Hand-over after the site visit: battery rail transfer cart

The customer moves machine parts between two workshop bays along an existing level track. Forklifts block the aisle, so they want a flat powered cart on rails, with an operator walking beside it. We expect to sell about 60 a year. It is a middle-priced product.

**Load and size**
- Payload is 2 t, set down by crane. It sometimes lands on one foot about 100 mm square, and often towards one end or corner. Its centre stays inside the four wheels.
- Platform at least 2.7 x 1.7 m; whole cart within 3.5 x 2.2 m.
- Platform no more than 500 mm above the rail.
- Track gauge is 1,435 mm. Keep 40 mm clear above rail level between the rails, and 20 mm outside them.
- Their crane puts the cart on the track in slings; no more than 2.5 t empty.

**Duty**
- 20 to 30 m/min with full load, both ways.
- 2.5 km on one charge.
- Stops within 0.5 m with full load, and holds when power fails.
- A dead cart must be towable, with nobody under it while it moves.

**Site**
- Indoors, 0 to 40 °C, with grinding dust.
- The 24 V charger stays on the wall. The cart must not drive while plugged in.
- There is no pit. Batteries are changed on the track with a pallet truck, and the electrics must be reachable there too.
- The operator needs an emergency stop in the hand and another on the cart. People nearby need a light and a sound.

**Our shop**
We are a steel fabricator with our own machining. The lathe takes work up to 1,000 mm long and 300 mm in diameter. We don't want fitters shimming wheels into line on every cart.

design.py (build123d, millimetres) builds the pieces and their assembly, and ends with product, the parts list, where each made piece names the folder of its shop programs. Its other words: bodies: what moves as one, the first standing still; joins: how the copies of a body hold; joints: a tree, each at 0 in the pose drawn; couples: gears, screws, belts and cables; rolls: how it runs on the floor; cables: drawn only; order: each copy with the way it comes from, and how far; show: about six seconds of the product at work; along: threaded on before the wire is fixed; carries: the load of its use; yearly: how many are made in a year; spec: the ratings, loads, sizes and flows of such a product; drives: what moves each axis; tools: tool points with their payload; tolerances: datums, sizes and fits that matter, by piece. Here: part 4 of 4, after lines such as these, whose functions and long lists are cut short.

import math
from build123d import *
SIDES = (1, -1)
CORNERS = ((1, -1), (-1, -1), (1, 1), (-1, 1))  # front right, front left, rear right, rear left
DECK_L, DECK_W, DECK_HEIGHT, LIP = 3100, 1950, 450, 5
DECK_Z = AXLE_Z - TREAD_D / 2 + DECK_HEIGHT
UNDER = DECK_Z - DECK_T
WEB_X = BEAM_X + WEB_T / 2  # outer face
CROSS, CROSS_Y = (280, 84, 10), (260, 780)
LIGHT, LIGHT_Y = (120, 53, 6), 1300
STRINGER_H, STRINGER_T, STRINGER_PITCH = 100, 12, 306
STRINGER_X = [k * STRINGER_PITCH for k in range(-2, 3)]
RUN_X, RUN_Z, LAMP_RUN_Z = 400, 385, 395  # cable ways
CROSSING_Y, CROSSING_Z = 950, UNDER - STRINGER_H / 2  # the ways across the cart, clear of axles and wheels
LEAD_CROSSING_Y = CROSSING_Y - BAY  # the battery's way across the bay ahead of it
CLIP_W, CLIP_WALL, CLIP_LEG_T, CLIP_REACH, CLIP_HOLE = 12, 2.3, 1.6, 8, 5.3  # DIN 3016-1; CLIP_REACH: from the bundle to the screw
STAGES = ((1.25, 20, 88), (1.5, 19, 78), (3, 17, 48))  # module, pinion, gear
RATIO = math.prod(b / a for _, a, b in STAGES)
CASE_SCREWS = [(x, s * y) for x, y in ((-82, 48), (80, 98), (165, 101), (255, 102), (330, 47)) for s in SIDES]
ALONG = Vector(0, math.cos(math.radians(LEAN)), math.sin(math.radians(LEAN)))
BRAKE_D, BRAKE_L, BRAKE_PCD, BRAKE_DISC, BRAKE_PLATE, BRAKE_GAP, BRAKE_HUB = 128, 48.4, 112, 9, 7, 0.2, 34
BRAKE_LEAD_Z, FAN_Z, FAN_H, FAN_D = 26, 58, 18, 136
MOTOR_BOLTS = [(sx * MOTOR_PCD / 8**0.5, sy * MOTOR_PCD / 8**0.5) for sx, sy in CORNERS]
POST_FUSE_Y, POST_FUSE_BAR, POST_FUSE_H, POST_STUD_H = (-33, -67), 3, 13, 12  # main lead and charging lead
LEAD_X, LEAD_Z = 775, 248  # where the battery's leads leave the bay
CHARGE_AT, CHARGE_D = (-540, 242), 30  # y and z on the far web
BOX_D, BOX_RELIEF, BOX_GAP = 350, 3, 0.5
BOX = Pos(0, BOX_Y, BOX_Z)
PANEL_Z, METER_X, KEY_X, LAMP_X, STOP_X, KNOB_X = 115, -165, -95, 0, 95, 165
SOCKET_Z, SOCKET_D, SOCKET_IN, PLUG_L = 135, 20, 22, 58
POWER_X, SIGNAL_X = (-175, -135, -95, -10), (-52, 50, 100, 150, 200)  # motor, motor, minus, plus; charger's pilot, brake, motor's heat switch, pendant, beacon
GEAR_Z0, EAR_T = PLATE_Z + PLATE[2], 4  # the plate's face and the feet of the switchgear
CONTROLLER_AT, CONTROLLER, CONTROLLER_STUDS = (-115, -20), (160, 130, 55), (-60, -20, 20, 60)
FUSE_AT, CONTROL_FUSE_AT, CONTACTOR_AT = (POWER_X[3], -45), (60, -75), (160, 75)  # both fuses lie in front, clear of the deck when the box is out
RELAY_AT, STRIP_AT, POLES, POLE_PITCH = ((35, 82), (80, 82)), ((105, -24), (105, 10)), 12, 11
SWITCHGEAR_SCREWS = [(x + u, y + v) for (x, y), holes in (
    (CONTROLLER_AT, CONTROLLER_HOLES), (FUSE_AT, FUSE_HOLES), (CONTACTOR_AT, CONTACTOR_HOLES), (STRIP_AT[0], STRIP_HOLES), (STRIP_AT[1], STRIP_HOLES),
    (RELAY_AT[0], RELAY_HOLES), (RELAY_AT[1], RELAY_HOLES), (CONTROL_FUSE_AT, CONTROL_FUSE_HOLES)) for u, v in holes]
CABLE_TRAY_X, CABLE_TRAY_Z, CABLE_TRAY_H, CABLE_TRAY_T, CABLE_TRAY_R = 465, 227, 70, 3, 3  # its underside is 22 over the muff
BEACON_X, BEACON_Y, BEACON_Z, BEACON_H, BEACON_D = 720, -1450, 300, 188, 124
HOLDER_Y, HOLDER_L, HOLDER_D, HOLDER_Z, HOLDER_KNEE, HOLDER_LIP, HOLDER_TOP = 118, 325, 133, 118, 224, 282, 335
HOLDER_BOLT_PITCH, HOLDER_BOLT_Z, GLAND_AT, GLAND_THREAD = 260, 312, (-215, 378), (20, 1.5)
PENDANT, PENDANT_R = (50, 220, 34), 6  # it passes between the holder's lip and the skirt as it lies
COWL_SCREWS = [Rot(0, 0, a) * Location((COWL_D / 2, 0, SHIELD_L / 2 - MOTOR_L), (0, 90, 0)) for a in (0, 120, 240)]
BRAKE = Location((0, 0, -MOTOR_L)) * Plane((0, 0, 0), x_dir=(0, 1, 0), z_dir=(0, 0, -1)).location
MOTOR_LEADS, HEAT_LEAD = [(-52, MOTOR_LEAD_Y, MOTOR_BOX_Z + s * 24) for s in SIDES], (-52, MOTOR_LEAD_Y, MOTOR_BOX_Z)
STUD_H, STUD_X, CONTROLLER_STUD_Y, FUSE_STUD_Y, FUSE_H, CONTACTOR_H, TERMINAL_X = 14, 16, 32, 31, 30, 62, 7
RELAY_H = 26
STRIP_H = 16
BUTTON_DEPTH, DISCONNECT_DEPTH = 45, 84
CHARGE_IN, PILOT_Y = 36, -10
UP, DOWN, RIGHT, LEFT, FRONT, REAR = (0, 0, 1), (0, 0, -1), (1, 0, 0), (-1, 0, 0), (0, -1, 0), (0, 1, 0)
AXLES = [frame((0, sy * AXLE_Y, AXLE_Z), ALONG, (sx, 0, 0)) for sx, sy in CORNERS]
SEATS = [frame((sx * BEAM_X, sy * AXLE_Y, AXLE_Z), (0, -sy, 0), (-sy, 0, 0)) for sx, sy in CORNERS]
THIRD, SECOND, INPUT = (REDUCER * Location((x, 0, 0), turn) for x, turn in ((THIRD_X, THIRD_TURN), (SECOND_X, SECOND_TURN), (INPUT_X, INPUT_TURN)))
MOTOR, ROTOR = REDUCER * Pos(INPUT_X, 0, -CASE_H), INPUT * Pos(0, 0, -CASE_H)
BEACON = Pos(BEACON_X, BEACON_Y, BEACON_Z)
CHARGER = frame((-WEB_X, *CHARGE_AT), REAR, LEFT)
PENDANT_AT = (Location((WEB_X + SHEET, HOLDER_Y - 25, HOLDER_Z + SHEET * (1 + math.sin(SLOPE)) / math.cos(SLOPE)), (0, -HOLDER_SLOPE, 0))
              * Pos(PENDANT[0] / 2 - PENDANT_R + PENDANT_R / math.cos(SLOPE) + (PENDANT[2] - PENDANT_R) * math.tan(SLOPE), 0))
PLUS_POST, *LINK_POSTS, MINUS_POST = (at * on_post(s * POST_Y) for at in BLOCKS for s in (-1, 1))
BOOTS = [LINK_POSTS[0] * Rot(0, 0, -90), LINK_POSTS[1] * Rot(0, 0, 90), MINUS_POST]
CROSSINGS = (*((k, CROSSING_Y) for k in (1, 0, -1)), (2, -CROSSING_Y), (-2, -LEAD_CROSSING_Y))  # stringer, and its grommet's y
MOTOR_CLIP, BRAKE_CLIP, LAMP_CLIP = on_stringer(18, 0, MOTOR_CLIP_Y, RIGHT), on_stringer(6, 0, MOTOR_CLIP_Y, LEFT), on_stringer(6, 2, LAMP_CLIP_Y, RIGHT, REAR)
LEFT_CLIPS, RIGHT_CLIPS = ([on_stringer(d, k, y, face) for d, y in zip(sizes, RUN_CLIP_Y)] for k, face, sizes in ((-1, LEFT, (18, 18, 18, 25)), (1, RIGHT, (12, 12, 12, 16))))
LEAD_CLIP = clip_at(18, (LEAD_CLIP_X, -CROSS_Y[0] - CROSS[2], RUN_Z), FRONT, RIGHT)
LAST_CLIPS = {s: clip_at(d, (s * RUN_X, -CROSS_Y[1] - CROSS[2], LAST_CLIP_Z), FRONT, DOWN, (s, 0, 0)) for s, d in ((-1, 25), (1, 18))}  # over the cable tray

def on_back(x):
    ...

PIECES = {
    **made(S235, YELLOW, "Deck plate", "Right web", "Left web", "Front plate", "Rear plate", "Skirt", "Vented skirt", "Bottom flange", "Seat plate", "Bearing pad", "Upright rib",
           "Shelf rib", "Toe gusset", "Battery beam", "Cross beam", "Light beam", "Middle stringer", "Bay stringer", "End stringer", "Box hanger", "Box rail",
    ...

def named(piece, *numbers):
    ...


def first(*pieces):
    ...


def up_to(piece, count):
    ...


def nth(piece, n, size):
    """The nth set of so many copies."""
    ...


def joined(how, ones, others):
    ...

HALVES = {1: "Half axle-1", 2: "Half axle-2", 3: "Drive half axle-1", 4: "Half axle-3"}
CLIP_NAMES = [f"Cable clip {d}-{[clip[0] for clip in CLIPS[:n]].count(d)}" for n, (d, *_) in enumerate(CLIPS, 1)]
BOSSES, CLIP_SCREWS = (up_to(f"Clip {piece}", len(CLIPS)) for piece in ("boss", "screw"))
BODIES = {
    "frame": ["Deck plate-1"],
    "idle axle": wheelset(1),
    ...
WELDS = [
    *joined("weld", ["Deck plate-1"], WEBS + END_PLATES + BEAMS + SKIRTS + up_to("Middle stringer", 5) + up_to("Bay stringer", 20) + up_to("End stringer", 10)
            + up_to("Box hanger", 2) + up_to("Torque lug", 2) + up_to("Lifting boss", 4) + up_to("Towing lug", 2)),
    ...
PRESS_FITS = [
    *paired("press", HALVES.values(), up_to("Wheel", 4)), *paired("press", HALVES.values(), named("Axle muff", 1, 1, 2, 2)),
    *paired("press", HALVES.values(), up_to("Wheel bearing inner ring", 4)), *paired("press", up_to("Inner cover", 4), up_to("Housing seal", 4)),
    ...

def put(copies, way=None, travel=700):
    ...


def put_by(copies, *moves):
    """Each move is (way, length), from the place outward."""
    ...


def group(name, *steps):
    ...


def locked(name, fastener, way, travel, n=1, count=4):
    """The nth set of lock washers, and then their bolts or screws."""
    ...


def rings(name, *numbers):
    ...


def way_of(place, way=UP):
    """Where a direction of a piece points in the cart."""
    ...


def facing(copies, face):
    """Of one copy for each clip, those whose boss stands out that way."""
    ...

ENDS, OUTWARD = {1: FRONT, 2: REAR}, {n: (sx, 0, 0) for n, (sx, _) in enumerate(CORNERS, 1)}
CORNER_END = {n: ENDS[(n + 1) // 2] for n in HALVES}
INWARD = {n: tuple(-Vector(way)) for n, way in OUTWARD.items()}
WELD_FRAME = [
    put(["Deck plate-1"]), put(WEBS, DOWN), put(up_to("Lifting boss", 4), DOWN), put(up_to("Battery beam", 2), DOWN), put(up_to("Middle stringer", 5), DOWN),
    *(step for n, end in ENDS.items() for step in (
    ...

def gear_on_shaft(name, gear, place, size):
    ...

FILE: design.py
# Each bearing is pressed onto its shaft by the inner ring. The four shafts, in mesh, then slip into the case together, and the seals follow on a sleeve
BUILD_REDUCER = [
    put(["Arm case-1"]), put(up_to("Case dowel", 2), LEFT, 60),
    group("gear train", put([HALVES[3]]), put(["Axle gear key-1"], ALONG, 60), put(["Axle gear-1"], LEFT, 400), put(["Gear spacer-1"], LEFT, 400),
          put(rings("Bearing 6915", 1), LEFT, 400), put(rings("Bearing 6915", 2), RIGHT, 550),
          gear_on_shaft("Third shaft", "Second", THIRD, "NJ205"), put(["@third shaft"], ALONG, 100), gear_on_shaft("Second shaft", "First", SECOND, "6303"), put(["@second shaft"], ALONG, 100),
          group("input shaft", put(["Input shaft-1"]), put(rings("Bearing 6007", 1), LEFT, 60), put(rings("Bearing 6203", 1), RIGHT, 60)), put(["@input shaft"], ALONG, 100)),
    put(["@gear train"], LEFT, 700), put(["Motor case-1"], LEFT, 400),
    put(first("Inner axle seal", "Input seal"), LEFT, 300), put(["Outer axle seal-1"], RIGHT, 550),
    *locked("Case", "screw", LEFT, 400, count=len(CASE_SCREWS)), put(up_to("Plug ring", 3), RIGHT, 500), put(up_to("Oil plug", 2) + ["Breather-1"], RIGHT, 500),
    group("torque arm", put(["Torque arm-1"]), put(["Rubber bush-1"], RIGHT, 60)), put(["@torque arm"], RIGHT, 500), *locked("Arm", "screw", RIGHT, 500),
    group("motor", put(first("Motor stator", "Motor rotor")), put(first("Motor key", "Brake key"), way_of(ROTOR, RIGHT), 100)), put(["@motor"], LEFT, 300),
    *(put_by([f"Motor {piece}-{n}"], (LEFT, 32), (way_of(MOTOR, Vector(x, y).normalized()), 60), (LEFT, 400))
      for piece in ("washer", "screw") for n, (x, y) in enumerate(MOTOR_BOLTS, 1)),
    put(first("Brake disc", "Brake plate", "Brake body", "Brake lever", "Brake lock screw", "Brake lock nut", "Brake dust ring"), LEFT, 120), put(["Brake seal-1"], LEFT, 120), put(up_to("Brake screw", 3), LEFT, 120),
    put(["Fan-1"], LEFT, 60), put(["Fan circlip-1"], LEFT, 60), put(["Fan cowl-1"], LEFT, 150),
    *(put_by([f"Cowl screw-{n}"], (way_of(MOTOR * at), 40), (LEFT, 200)) for n, at in enumerate(COWL_SCREWS, 1)),
]


def mount_wheel(n):
    out = OUTWARD[n]
    return [put([f"Wheel key-{n}"], ALONG, 500), put([f"Wheel-{n}"], out, 200), put([f"Seal spacer-{n}"], out, 100),
            group(f"inner cover {n}", put([f"Inner cover-{n}"]), put([f"Housing seal-{n}"], out, 60)),
            group(f"housing {n}", put([f"Bearing housing-{n}"]), put([f"@inner cover {n}"], INWARD[n], 60), *locked("Inner cover", "bolt", INWARD[n], 60, n),
                  put(rings("Wheel bearing", n), out, 80)),
            put([f"@housing {n}"], out, 120), put([f"End washer-{n}"], out, 60), put([f"End bolt washer-{n}"], out, 60), put([f"End bolt-{n}"], out, 80),
            put([f"Cover gasket-{n}"], out, 40), put([f"Outer cover-{n}"], out, 60), *locked("Outer cover", "bolt", out, 60, n), put([f"Grease nipple-{n}"], out, 40)]


def build_wheelset(axle, *start):
    right, left = 2 * axle - 1, 2 * axle
    return group(f"wheelset {axle}", *start, put([f"Muff key-{right}"], ALONG, 100) if axle == 1 else put_by([f"Muff key-{right}"], (ALONG, 30), (LEFT, 400)),
                 put([f"Axle muff-{axle}"], LEFT, 400), group(f"left half {axle}", put([HALVES[left]]), put([f"Muff key-{left}"], ALONG, 60)),
                 put([f"@left half {axle}"], LEFT, 300), *mount_wheel(right), *mount_wheel(left))


def bolt_housing(n):
    end, middle, k = CORNER_END[n], tuple(-Vector(CORNER_END[n])), 4 * n
    sides = [way_of(SEATS[n - 1], (0, 0, s)) for s in SIDES]
    return [put(named("Housing bolt", k - 3, k - 2), DOWN, 300), put_by(named("Housing bolt", k - 1, k), (end, 75), (DOWN, 200)),
            *(put_by([f"{piece}-{k - 3 + i}"], (UP, 28), (side, 55), (DOWN, 400)) if side == OUTWARD[n] else put_by([f"{piece}-{k - 3 + i}"], (UP, 28), (side, 50), (end, 100), (DOWN, 400))
              for piece in ("Housing washer", "Housing nut") for i, side in enumerate(sides)),
            *(put_by(named(piece, k - 1, k), (middle, 35), (DOWN, 200)) for piece in ("Housing washer", "Housing nut"))]


# The blocks go in on the track, and come out the same way: door, covers, leads and clamp bar off, and each is drawn over the sill onto a pallet truck
FIT_BATTERY = [
    *(put([block], LEFT, 800) for block in up_to("Battery", 2)), group("clamp", put(["Clamp bar-1"]), put(["Clamp pad-1"], RIGHT, 30)), put(["@clamp"], LEFT, 300),
    *locked("Clamp", "bolt", LEFT, 300, count=2), put(["Battery fuse-1"], LEFT, 300), *locked("Post", "bolt", LEFT, 300), put(up_to("Post boot", 3) + ["Battery fuse cover-1"], LEFT, 300),
    put(["Battery door-1"], LEFT, 200), *locked("Door", "bolt", LEFT, 200)]

PANEL_DEVICES = (("Charge meter", "dial"), ("Key switch", "barrel"), ("Power lamp", "lens"), ("Emergency stop", "head"))
BUILD_BOX = group(
    "control box", put(["Control box-1"]), put(up_to("Box nut", 4), UP, 250), put(up_to("Standoff", 4), DOWN, 40),
    group("switchgear", put(["Mounting plate-1"]), put(first("Motor controller", "Main fuse", "Main contactor", "Control fuse") + up_to("Terminal strip", 2) + up_to("Relay", 2), UP, 60),
          put(up_to("Switchgear screw", len(SWITCHGEAR_SCREWS)), UP, 120)),
    put(["@switchgear"], UP, 250), put(up_to("Plate screw", 4), UP, 250),
    *(step for name, face in PANEL_DEVICES for step in (put(first(name, f"{name} {face}"), FRONT, 80), put_by(first(f"{name} nut"), (REAR, 50), (UP, 150)))),
    put_by(["Disconnect-1"], (REAR, 52), (UP, 150)), put(up_to("Disconnect screw", 2), FRONT, 80), put(["Disconnect knob-1"], FRONT, 60),
    put(up_to("Power socket", 4) + up_to("Signal socket", 5), REAR, 60), put_by(up_to("Power socket nut", 4) + up_to("Signal socket nut", 5), (FRONT, 25), (UP, 120)))

ORDER = [
    *WELD_FRAME,
    *(put_by(nth("Grommet", n, 4)[side - 1::2], (end, 30), (OUTWARD[side], 120), (end, 80), (DOWN, 450)) for n, end in ENDS.items() for side in (1, 2)),
    put_by(["Small grommet-1"], (FRONT, 80), (DOWN, 450)),
    put_by(["Lead grommet-1"], (FRONT, 110), (RIGHT, 60), (DOWN, 450)),
    put_by(up_to("Stringer grommet", len(CROSSINGS)), (LEFT, 60), (DOWN, 450)),
    # The harness is drawn through the grommets and clipped while the frame lies open
    *(step for copies in (CLIP_NAMES, CLIP_SCREWS) for step in (
        put_by(facing(copies, LEFT), (LEFT, 40), (DOWN, 120), (RIGHT, 350), (DOWN, 400)), put_by(facing(copies, RIGHT), (RIGHT, 40), (DOWN, 450)),
        put_by(facing(copies, FRONT), (FRONT, 300), (DOWN, 450)))),
    put_by(["Cable gland-1"], (RIGHT, 50), (DOWN, 450)), put(["Charging socket-1"], LEFT, 200), put_by(["Charging socket nut-1"], (RIGHT, 60), (DOWN, 400)),
    build_wheelset(1, put([HALVES[1]])), put(["@wheelset 1"], DOWN), build_wheelset(2, *BUILD_REDUCER), put(["@wheelset 2"], DOWN),
    *(step for n in HALVES for step in bolt_housing(n)),
    put_by(["Torque bolt-1"], (RIGHT, 100), (DOWN, 350)), put_by(["Torque nut-1"], (LEFT, 32), (REAR, 70), (DOWN, 350)),
    BUILD_BOX, put(["@control box"], FRONT), put(up_to("Box bolt", 2) + up_to("Box stop screw", 2), DOWN, 200),
    # In service the plugs stay under the deck's edge even with the box drawn out; it must slide right off its rails
    *(put_by(copies, (REAR, 150), (UP, 70), aside, (DOWN, 450))
      for copies, aside in ((up_to("Power plug", 4) + ["Signal plug-1"], (LEFT, 480)), (up_to("Signal plug", 5)[1:], (RIGHT, 440)))),
    group("beacon", put(["Beacon bracket-1"]), put(first("Beacon base", "Beacon lens", "Beacon guard"), DOWN, 60), put(up_to("Beacon screw", 2), UP, 100)),
    put_by(["@beacon"], (LEFT, 38), (DOWN, 500)), put(up_to("Bracket screw", 2), FRONT, 60), put_by(up_to("Bracket nut", 2), (REAR, 20), (LEFT, 50), (REAR, 130), (DOWN, 450)),
    group("holder", put(["Holder-1"]), put(up_to("Holder end", 2), UP, 250)), put(["@holder"], RIGHT, 200), *locked("Holder", "bolt", RIGHT, 200, count=2),
    put_by(first("Pendant", "Pendant stop"), (UP, 100), (RIGHT, 12), (UP, 45), (RIGHT, 250)),
    *FIT_BATTERY,
]


# ---------------------------------------------------------------- cables

POWER_D, PENDANT_D, SIGNAL_D, WIRE_D, LINK_D, LANE = 9, 9, 6, 2, 1.5, 6
BEND, BUNDLE_R = 3.6, 32  # radius of a single cable, in diameters, and of a bundle
LOOP_X, LOOP_Y = 310, (-1065, -940)  # the S in which each bundle lies in the cable tray
# Each cable's place in its bundle: to the left and upward, on the way to the control box. The bundles are tied every 100; the ties are not drawn
LEFT_BUNDLE = {"plus": (4.5, -6.5), "minus": (-4.5, -6.5), "pilot": (0, 0), 0: (4.5, 6.5), 1: (-4.5, 6.5)}  # 0 and 1: the motor's leads
RIGHT_BUNDLE = {"heat": (-3.5, 1.5), "brake": (-3.5, -4.5), "pendant": (3.5, -1.5), "beacon": (1, 5.6)}
BUNDLE_Z = {-1: 11, 1: 7.5}  # their middles, over the tray's floor


def cable(d, finish, *corners, radius=None):
    """Straight runs between the corners, which are bent to a radius."""
    points = [Vector(p) for p in corners]
    ways = [(b - a).normalized() for a, b in zip(points, points[1:])]
    through = [(points[0], ways[0])]
    for p, a, b in zip(points[1:], ways, ways[1:]):
        back = (radius or BEND * d) * math.tan(math.radians(a.get_angle(b)) / 2)
        through += [(p - a * back, a), (p + b * back, b)] if back > 0.1 else [(p, a)]
    return {"d": d, "finish": finish, "through": [["frame", list(p), list(way)] for p, way in (*through, (points[-1], ways[-1]))]}


def harness(d, finish, *corners):
    return cable(d, finish, *corners, radius=BUNDLE_R)


def spot(place, *point):
    return (place * Pos(*point)).position


def clipped(*clips):
    """The middle of a bundle, straight through these clips."""
    return [spot(at, 0, 0, d / 2 + CLIP_WALL) + way * s * CLIP_W for d, at, way in clips for s in (-1, 1)]


def beside(corners, left, up=0):
    """The corners of a cable that keeps its place in a bundle. The bundle's first run is level."""
    points = [Vector(p) for p in corners]
    ways = [(b - a).normalized() for a, b in zip(points, points[1:])]
    off = Vector(UP).cross(ways[0]) * left + Vector(UP) * up
    out = [points[0] + off]
    for p, a, b in zip(points[1:], ways, ways[1:]):
        off -= a * (off.dot(a + b) / a.dot(a + b))
        out.append(p + off)
        off -= b * off.dot(b)
    return [*out, points[-1] + off]


def to_plug(side, x, place):
    """Down through the last clip, and in an S along the tray to a plug. The S holds the slack that lets the box be drawn out with its plugs in."""
    level, down = clipped((LEFT_CLIPS if side < 0 else RIGHT_CLIPS)[-1])[0].Z, clipped(LAST_CLIPS[side])[0].Y
    low, tail, lane, turn = CABLE_TRAY_Z + CABLE_TRAY_T + BUNDLE_Z[side], spot(on_back(x), 0, 0, PLUG_L), side * RUN_X, side * LOOP_X
    middle = [(lane, -CROSS_Y[1], level), (lane, down, level), (lane, down, low), (lane, LOOP_Y[0], low), (turn, LOOP_Y[0], low), (turn, LOOP_Y[1], low), (x, LOOP_Y[1], low)]
    return [*beside(middle, *place), tail + (0, 30, 0), tail]


def down_left(name, x):
    return [*beside(clipped(LEFT_CLIPS[-1]), *LEFT_BUNDLE[name]), *to_plug(-1, x, LEFT_BUNDLE[name])]


def down_right(name, x):
    left, up = RIGHT_BUNDLE[name]
    return [*beside(clipped(RIGHT_CLIPS[-1]), left, up - RIGHT_BUNDLE["pendant"][1]), *to_plug(1, x, (left, up))]


def lug(place, aside=0):
    """Where a lug leaves a battery's terminal."""
    return spot(place, math.sqrt(10**2 - aside**2), aside, -2)


def fused(k):
    """Where a lug leaves a stud of the battery's fuse block."""
    return spot(PLUS_POST, 6, POST_FUSE_Y[k], POST_FUSE_H + POST_STUD_H / 2)


def out_of_bay(start, side, level, end_y):
    """Down from a terminal, and forward through the battery beam."""
    x, z = side * LANE - LEAD_X, LEAD_Z + level * LANE
    return [start, (start.X, start.Y, z), (x, start.Y - 80, z), (x, end_y, z)]


# Through their clip and the outer stringer, and into the left cable way under the motor's leads
LEAD_WAY = [clipped(LEAD_CLIP)[0], clipped(LEAD_CLIP)[1] + (CLIP_W, 0, 0), *((STRINGER_X[0] + x, -LEAD_CROSSING_Y, CROSSING_Z - LANE) for x in (-35, STRINGER_T)),
            (-RUN_X, -LEAD_CROSSING_Y, RUN_Z - 2 * LANE), (-RUN_X, -LEAD_CROSSING_Y - 80, RUN_Z - 8)]


def battery_lead(name, finish, start, side, x):
    way = beside(LEAD_WAY, LEFT_BUNDLE[name][0])
    return harness(POWER_D, finish, *out_of_bay(start, side, 1, way[0].Y), (side * LANE - LEAD_X, way[0].Y, way[0].Z), *way[1:], *down_left(name, x))


def pilot_lead():
    """From the charging socket's switch, and on with the battery's leads."""
    start, way = spot(CHARGER, 0, PILOT_Y, -CHARGE_IN), beside(LEAD_WAY, 0, LANE)
    return harness(SIGNAL_D, "grey rubber", start, start + (40, 0, 0), (start.X + 40, way[0].Y - 45, way[0].Z + LANE), way[0] - (20, 0, 0), *way[1:], *down_left("pilot", SIGNAL_X[0]))


def from_motor(at, way, outside=0):
    """Out of the terminal box and up to the first clip, with too little slack to reach the axle, and enough for the reducer to give on its rubber bush."""
    inside, before = (spot(MOTOR * Pos(at), out, 0, 0) for out in (8, -45))
    return [inside, before, (way[0].X, before.Y + outside, way[0].Z), *way[1:]]


def motor_lead(k):
    clip, y, z = clipped(MOTOR_CLIP), CROSSING_Y - LANE / 2, CROSSING_Z + LANE / 2
    way = [*clip, (clip[0].X, y, z), (-STRINGER_PITCH - STRINGER_T, y, z), (-RUN_X, y, clip[0].Z), *clipped(*LEFT_CLIPS[:-1]), (-RUN_X, -CROSS_Y[0], clip[0].Z + LANE / 2)]
    return harness(POWER_D, "black rubber", *from_motor(MOTOR_LEADS[k], beside(way, LEFT_BUNDLE[k][0])), *down_left(k, POWER_X[1 - k]))


def signal_way(up):
    """The heat switch's lead over the brake's: through the right stringer, and along the right cable way."""
    clips = clipped(*RIGHT_CLIPS[:-1])
    return [Vector(p) + (0, 0, up) for p in ((STRINGER_PITCH + STRINGER_T, CROSSING_Y, CROSSING_Z), (RUN_X, CROSSING_Y, clips[0].Z), *clips, (RUN_X - LANE, -CROSS_Y[0], clips[0].Z))]


def heat_lead():
    clip = beside(clipped(MOTOR_CLIP), 0, LANE)
    return harness(SIGNAL_D, "grey rubber", *from_motor(HEAT_LEAD, clip, LANE), (clip[0].X, CROSSING_Y, CROSSING_Z + 2.5 * LANE), *signal_way(SIGNAL_D / 2), *down_right("heat", SIGNAL_X[2]))


def brake_lead():
    """Up to its own clip, and across under the motor's leads."""
    (start, before), clip = (spot(MOTOR * BRAKE, 0, -BRAKE_D / 2 - out, BRAKE_LEAD_Z) for out in (-3, 48)), clipped(BRAKE_CLIP)
    y, z = CROSSING_Y + 8, CROSSING_Z - 8
    return harness(SIGNAL_D, "grey rubber", start, before, (clip[0].X, before.Y, clip[0].Z), clip[1], (clip[0].X, y, z), (STRINGER_PITCH / 4, y, z),
                   *signal_way(-SIGNAL_D / 2), *down_right("brake", SIGNAL_X[1]))


def beacon_lead():
    """Clipped over the wheel, and through the outer stringer to the last clip of the right cable way."""
    clip, (_, above, *loop) = clipped(LAMP_CLIP), to_plug(1, SIGNAL_X[4], RIGHT_BUNDLE["beacon"])
    return harness(SIGNAL_D, "grey rubber", spot(BEACON, 0, 0, 14), *((BEACON_X, y, LAMP_RUN_Z) for y in (BEACON_Y, 20 - LIGHT_Y)), *clip, (clip[0].X, -CROSSING_Y, CROSSING_Z),
                   (STRINGER_X[-1] - 40, -CROSSING_Y, CROSSING_Z), above - (0, 0, 15), *loop)


def charging_leads():
    """6 mm2, to the socket in the far web."""
    ends = ((fused(1), -1, "red rubber"), (lug(MINUS_POST, -5), 1, "black rubber"))
    return [cable(SIGNAL_D, finish, *out_of_bay(start, side, -1, CHARGE_AT[0] - side * TERMINAL_X), spot(CHARGER, -side * TERMINAL_X, 0, -CHARGE_IN)) for start, side, finish in ends]


def pendant_lead():
    """Through the gland, and in six loops over the holder."""
    (y, z), (x0, z0), r, pitch = GLAND_AT, (WEB_X + 63, HOLDER_LIP + 18), 42, 28
    run, dip, start_y = down_right("pendant", SIGNAL_X[3]), UNDER - STRINGER_H - 25, HOLDER_Y - HOLDER_L / 2 + 50
    tail, behind = (spot(PENDANT_AT, 0, PENDANT[1] / 2 + out, PENDANT[2] / 2) for out in (14, 50))
    lead = harness(PENDANT_D, "black rubber", *run[::-1], (RUN_X + LANE, y, run[0].Z), (RUN_X + 100, y, dip), (WEB_X - 170, y, dip),
                   (WEB_X - 90, y, z), (x0, y, z), (x0, y, z0), (x0 - r, start_y - 50, z0 + r), (x0, start_y - 5, z0 + r))
    for k in range(1, 25):
        a = math.radians(90 * k)
        lead["through"].append(["frame", [x0 + r * math.sin(a), start_y + pitch * (k + 1) / 4, z0 + r * math.cos(a)], [math.cos(a), 0.1, -math.sin(a)]])
    lead["through"] += [["frame", [x0 + 20, behind.Y - 8, z0 - 40], list(DOWN)], ["frame", list(tail), list(FRONT)]]
    return lead


def in_box(d, finish, *corners):
    return cable(d, finish, *(spot(BOX, *p) for p in corners))


SOCKET_END = BOX_D / 2 - SOCKET_IN
CONTROLLER_TOP, FUSE_TOP, CONTACTOR_TOP = (GEAR_Z0 + h + STUD_H for h in (CONTROLLER[2], FUSE_H, CONTACTOR_H))
CONTROLLER_STUD = [(CONTROLLER_AT[0] + x, CONTROLLER_AT[1] + CONTROLLER_STUD_Y) for x in CONTROLLER_STUDS]  # M1, M2, B-, B+
DISCONNECT_Y, TERMINAL_Y = DISCONNECT_DEPTH - BOX_D / 2, BUTTON_DEPTH - BOX_D / 2

POWER_CABLES = [
    battery_lead("plus", "red rubber", fused(0), -1, POWER_X[3]), battery_lead("minus", "black rubber", lug(MINUS_POST, 4), 1, POWER_X[2]),
    cable(POWER_D, "black rubber", *map(lug, BOOTS[:2])),
    motor_lead(0), motor_lead(1), *charging_leads(),
    *(in_box(POWER_D, "black rubber", (x, SOCKET_END, SOCKET_Z), (x, y, SOCKET_Z), (x, y, CONTROLLER_TOP)) for x, y in CONTROLLER_STUD[:3]),
    in_box(POWER_D, "red rubber", (POWER_X[3], SOCKET_END, SOCKET_Z), (FUSE_AT[0], FUSE_AT[1] + FUSE_STUD_Y, SOCKET_Z), (FUSE_AT[0], FUSE_AT[1] + FUSE_STUD_Y, FUSE_TOP)),
    in_box(POWER_D, "red rubber", (FUSE_AT[0], FUSE_AT[1] - FUSE_STUD_Y, FUSE_TOP), (FUSE_AT[0], FUSE_AT[1] - FUSE_STUD_Y, PANEL_Z), (KNOB_X - STUD_X, -30, PANEL_Z), (KNOB_X - STUD_X, DISCONNECT_Y, PANEL_Z)),
    in_box(POWER_D, "red rubber", (KNOB_X + STUD_X, DISCONNECT_Y, PANEL_Z), (KNOB_X + STUD_X, -50, PANEL_Z), (CONTACTOR_AT[0] + STUD_X, 10, CONTACTOR_TOP - 2),
           (CONTACTOR_AT[0] + STUD_X, CONTACTOR_AT[1] - 4, CONTACTOR_TOP - 2)),
    in_box(POWER_D, "red rubber", (CONTACTOR_AT[0] - STUD_X - 4, CONTACTOR_AT[1], CONTACTOR_TOP - 2), (CONTROLLER_STUD[3][0], CONTACTOR_AT[1], CONTROLLER_TOP - 1),
           (CONTROLLER_STUD[3][0], CONTROLLER_STUD[3][1] + 3, CONTROLLER_TOP - 1)),
]

SIGNAL_CABLES = [pilot_lead(), brake_lead(), heat_lead(), pendant_lead(), beacon_lead()]

# The nets of each terminal strip, from the left, with their number of poles. Every wire has a screw to itself, and links join the poles of one net.
# The chain runs: fused 24 V, key, panel stop, charger's pilot, motor's heat switch, hand release's switch, pendant stop, start button and hold relay. The coils return
# to 0 V through the pendant stop's second contact. Run is the controller's output, and lift feeds the brake and the beacon
STRIP_NETS = ({"0 V": 4, "fused": 1, "keyed": 2, "panel clear": 1, "unplugged": 1, "cool": 1, "braked": 1, "pendant clear": 1},
              {"forward": 1, "back": 1, "speed": 1, "run": 1, "held": 3, "lift": 2, "return": 2})


def net_screws(at, nets):
    """For each net of a strip, the heads of its screws, pole by pole."""
    poles = [net for net, count in nets.items() for _ in range(count)]
    return {net: [Vector(at[0] + (k - (POLES - 1) / 2) * POLE_PITCH, at[1] + TERMINAL_X * row, GEAR_Z0 + STRIP_H) for k, name in enumerate(poles) if name == net for row in (-1, 1)]
            for net in nets}


SCREWS = {net: screws for at, nets in zip(STRIP_AT, STRIP_NETS) for net, screws in net_screws(at, nets).items()}
PANEL_NETS = ((METER_X, ("0 V", "keyed")), (KEY_X, ("fused", "keyed")), (LAMP_X, ("0 V", "keyed")), (STOP_X, ("keyed", "panel clear")))
# The pendant's last pin is its cable's screen: a crushed core shorts to that, and blows the control fuse
SOCKET_NETS = zip(SIGNAL_X, (("panel clear", "unplugged"), ("lift", "0 V", "cool", "braked"), ("unplugged", "cool"),
                             ("braked", "pendant clear", "held", "forward", "back", "speed", "return", "0 V", "0 V"), ("lift", "0 V")))
RELAY_NETS = zip(RELAY_AT, (("pendant clear", "held", "held", "return"), ("held", "lift", "run", "return")))  # contact, contact, coil, coil


def upward(net, level, x, y, z):
    return net, level, (x, y, z), (x, y, level)


# Each wire: its net, the level at which it crosses the switchgear, and its first corners
WIRES = [
    *((net, 92 + 3 * k, (x + TERMINAL_X * s, TERMINAL_Y, PANEL_Z), (x + TERMINAL_X * s, TERMINAL_Y + 16 + 4 * k + 2 * s, PANEL_Z))
      for k, (x, nets) in enumerate(PANEL_NETS) for net, s in zip(nets, (-1, 1))),
    *((net, SOCKET_Z + 10 + 4 * k, at := (x + 3.6 * math.cos(a := 2 * math.pi * i / len(nets)), SOCKET_END, SOCKET_Z + 3.6 * math.sin(a)), (at[0], SOCKET_END - 25, at[2]))
      for k, (x, nets) in enumerate(SOCKET_NETS) for i, net in enumerate(nets)),
    *(upward(net, 104 + 3 * i, x + 7 * u, y + 22 * v, GEAR_Z0 + RELAY_H) for (x, y), nets in RELAY_NETS for i, (net, (u, v)) in enumerate(zip(nets, CORNERS))),
    *(upward(net, 96 + 3 * i, CONTROLLER_AT[0] + 24 + 8 * i, CONTROLLER_AT[1] - 28, GEAR_Z0 + CONTROLLER[2] + 10) for i, net in enumerate(("held", "forward", "back", "speed", "run"))),
    *((net, 66 + 2 * s, (CONTACTOR_AT[0] + 8 * s, CONTACTOR_AT[1] - 28, GEAR_Z0 + 24), (CONTACTOR_AT[0] + 8 * s, CONTACTOR_AT[1] - 40, GEAR_Z0 + 24), (CONTACTOR_AT[0] + 8 * s, CONTACTOR_AT[1] - 40, 66 + 2 * s))
      for net, s in (("held", -1), ("return", 1))),
    ("0 V", 92, (CONTROLLER_STUD[2][0], CONTROLLER_STUD[2][1] - 3, CONTROLLER_TOP - 2), (CONTROLLER_STUD[2][0], -15, CONTROLLER_TOP - 2)),
    upward("fused", 56, CONTROL_FUSE_AT[0], CONTROL_FUSE_AT[1] + 11, GEAR_Z0 + RELAY_H),
]


def wired(net):
    """A net's wires, each over the switchgear and down to its own screw, and its links, which lie in the two rows by turns."""
    finish, screws = "blue rubber" if net in ("0 V", "return") else "red rubber", SCREWS[net]
    wires = [in_box(WIRE_D, finish, *corners, (end.X, end.Y, level), tuple(end)) for (_, level, *corners), end in zip((wire for wire in WIRES if wire[0] == net), screws)]
    pairs = [(screws[2 * k + k % 2], screws[2 * k + k % 2 + 2]) for k in range(len(screws) // 2 - 1)]
    return [*wires, *(in_box(LINK_D, finish, tuple(a), (a.X, a.Y, a.Z + 13), (b.X, b.Y, b.Z + 13), tuple(b)) for a, b in pairs)]


CONTROL_WIRES = [
    *(wire for net in SCREWS for wire in wired(net)),
    in_box(WIRE_D, "red rubber", (KNOB_X + STUD_X, DISCONNECT_Y - 2, PANEL_Z - 4), (KNOB_X + STUD_X, DISCONNECT_Y - 2, 70), (CONTROL_FUSE_AT[0], CONTROL_FUSE_AT[1] - 11, 70),
           (CONTROL_FUSE_AT[0], CONTROL_FUSE_AT[1] - 11, GEAR_Z0 + RELAY_H)),
]


def hinge(name, place):
    return {"name": name, "type": "hinge", "on": "frame", "moves": name, "at": list(place.position), "axis": list(RIGHT)}


def mesh(stage, follows, drive, pinion, gear):
    return {"follows": follows, "drive": drive, "ratio": -STAGES[stage][2] / STAGES[stage][1], "between": first(pinion, gear)}


PAYLOAD, MOTOR_WATTS, MOTOR_RPM, EFFICIENCY, BRAKE_TORQUE = 2000, 1000, 1500, 0.85, 14
AXLE_TORQUE = round(MOTOR_WATTS / (MOTOR_RPM * math.pi / 30) * RATIO * EFFICIENCY)

product = {
    "name": "2 t battery rail transfer cart",
    "yearly": 60,
    "pieces": PIECES,
    "bodies": BODIES,
    "joins": [*WELDS, *PRESS_FITS, ["Clamp bar-1", "Clamp pad-1", "glue"], ["Pendant-1", "Holder-1", "rests"],
              # The blocks stand in the tray, and the clamp bar also presses them against its stop through the pad
              *joined("rests", up_to("Battery", 2), ["Battery tray-1"])],
    # The case halves are screwed shut on two setting mandrels, in the seats of the axle and the input shaft. Both dowel holes are then drilled and reamed
    # through the pair, which is match-marked and stays together
    "tolerances": {"together": [["Arm case", "Motor case"]]},
    "joints": [hinge("drive axle", AXLES[2]), hinge("idle axle", AXLES[0]), hinge("third shaft", THIRD), hinge("second shaft", SECOND), hinge("motor shaft", INPUT)],
    "couples": [mesh(2, "third shaft", "drive axle", "Third shaft", "Axle gear"), mesh(1, "second shaft", "third shaft", "Second shaft", "Second gear"),
                mesh(0, "motor shaft", "second shaft", "Input shaft", "First gear")],
    "rolls": {"along": list(REAR), "wheels": [["idle axle", "Wheel-1"], ["idle axle", "Wheel-2"], ["drive axle", "Wheel-3"], ["drive axle", "Wheel-4"]], "driven_by": "drive axle"},
    "drives": [{"joint": "drive axle", "by": first("Motor stator", "Motor rotor"), "rated": AXLE_TORQUE, "peak": 2 * AXLE_TORQUE, "speed": round(6 * MOTOR_RPM / RATIO), "brake": True}],
    "tools": [{"on": "Deck plate-1", "at": [0, 0, DECK_Z], "payload_kg": PAYLOAD}],
    "carries": [{"on": ["Deck plate-1"], "newtons": round(9.81 * PAYLOAD)}],
    # Power rail: two 12 V 180 Ah blocks in series give 24 V, 50 A running and 100 A starting, on 16 mm2 welding cable (135 A) and 125 A plugs, through the 100 A fuse
    #   on the plus post, the slow 80 A fuse in the box, the disconnect and the 200 A contactor to the 150 A controller. The charging socket has the post's 40 A fuse.
    #   Each plug is keyed to its own socket; they are drawn alike, and the cables without their lugs
    # Control rail: 24 V, 3 A, from the disconnect through the 5 A control fuse and the key switch, on 1 mm2 wire. It feeds the meter and the lamp.
    # Motor: the controller's M1 and M2, by two power plugs and the left cable way. Its fan sits on its shaft. The controller trips after 3 s of stall.
    # Stop buttons: the panel's and the pendant's lie in series with the coils of the contactor and the hold relay, so either cuts the drive and drops the brake.
    #   The pendant's breaks both the feed and the return of the coils, so no single short in its cable defeats it.
    #   The contactor's suppressor keeps its coil's switch-off surge from the controller, the meter and the lamp.
    # The motor's heat switch and the charging socket's pilot switch lie in the same chain, by a signal plug and a two-core cable each: the cart cannot run hot or on charge.
    # Brake (24 V, 1.3 A) and beacon (24 V, 0.4 A): the run relay, which the controller's run output pulls in; a signal plug and a cable each.
    #   Two more cores of the brake's cable take the stop chain through the hand release's switch: the cart cannot be driven with its brake locked open.
    # Pendant: start, forward, back and speed go to the controller's inputs by a signal plug and a screened eight-core cable in the right cable way.
    "cables": [*POWER_CABLES, *SIGNAL_CABLES, *CONTROL_WIRES],
    "order": ORDER,
    "show": [{"light": True, "seconds": 0.5}, {"move": {"drive axle": -480}, "seconds": 3}, {"move": {"drive axle": 0}, "seconds": 3}],
    "spec": {"size": [DECK_L, DECK_W, DECK_Z], "volts": 24, "watts": MOTOR_WATTS, "loads": [{"joint": "drive axle", "newton_metres": round(BRAKE_TORQUE * RATIO)}],
             "grams": 2000000},
}
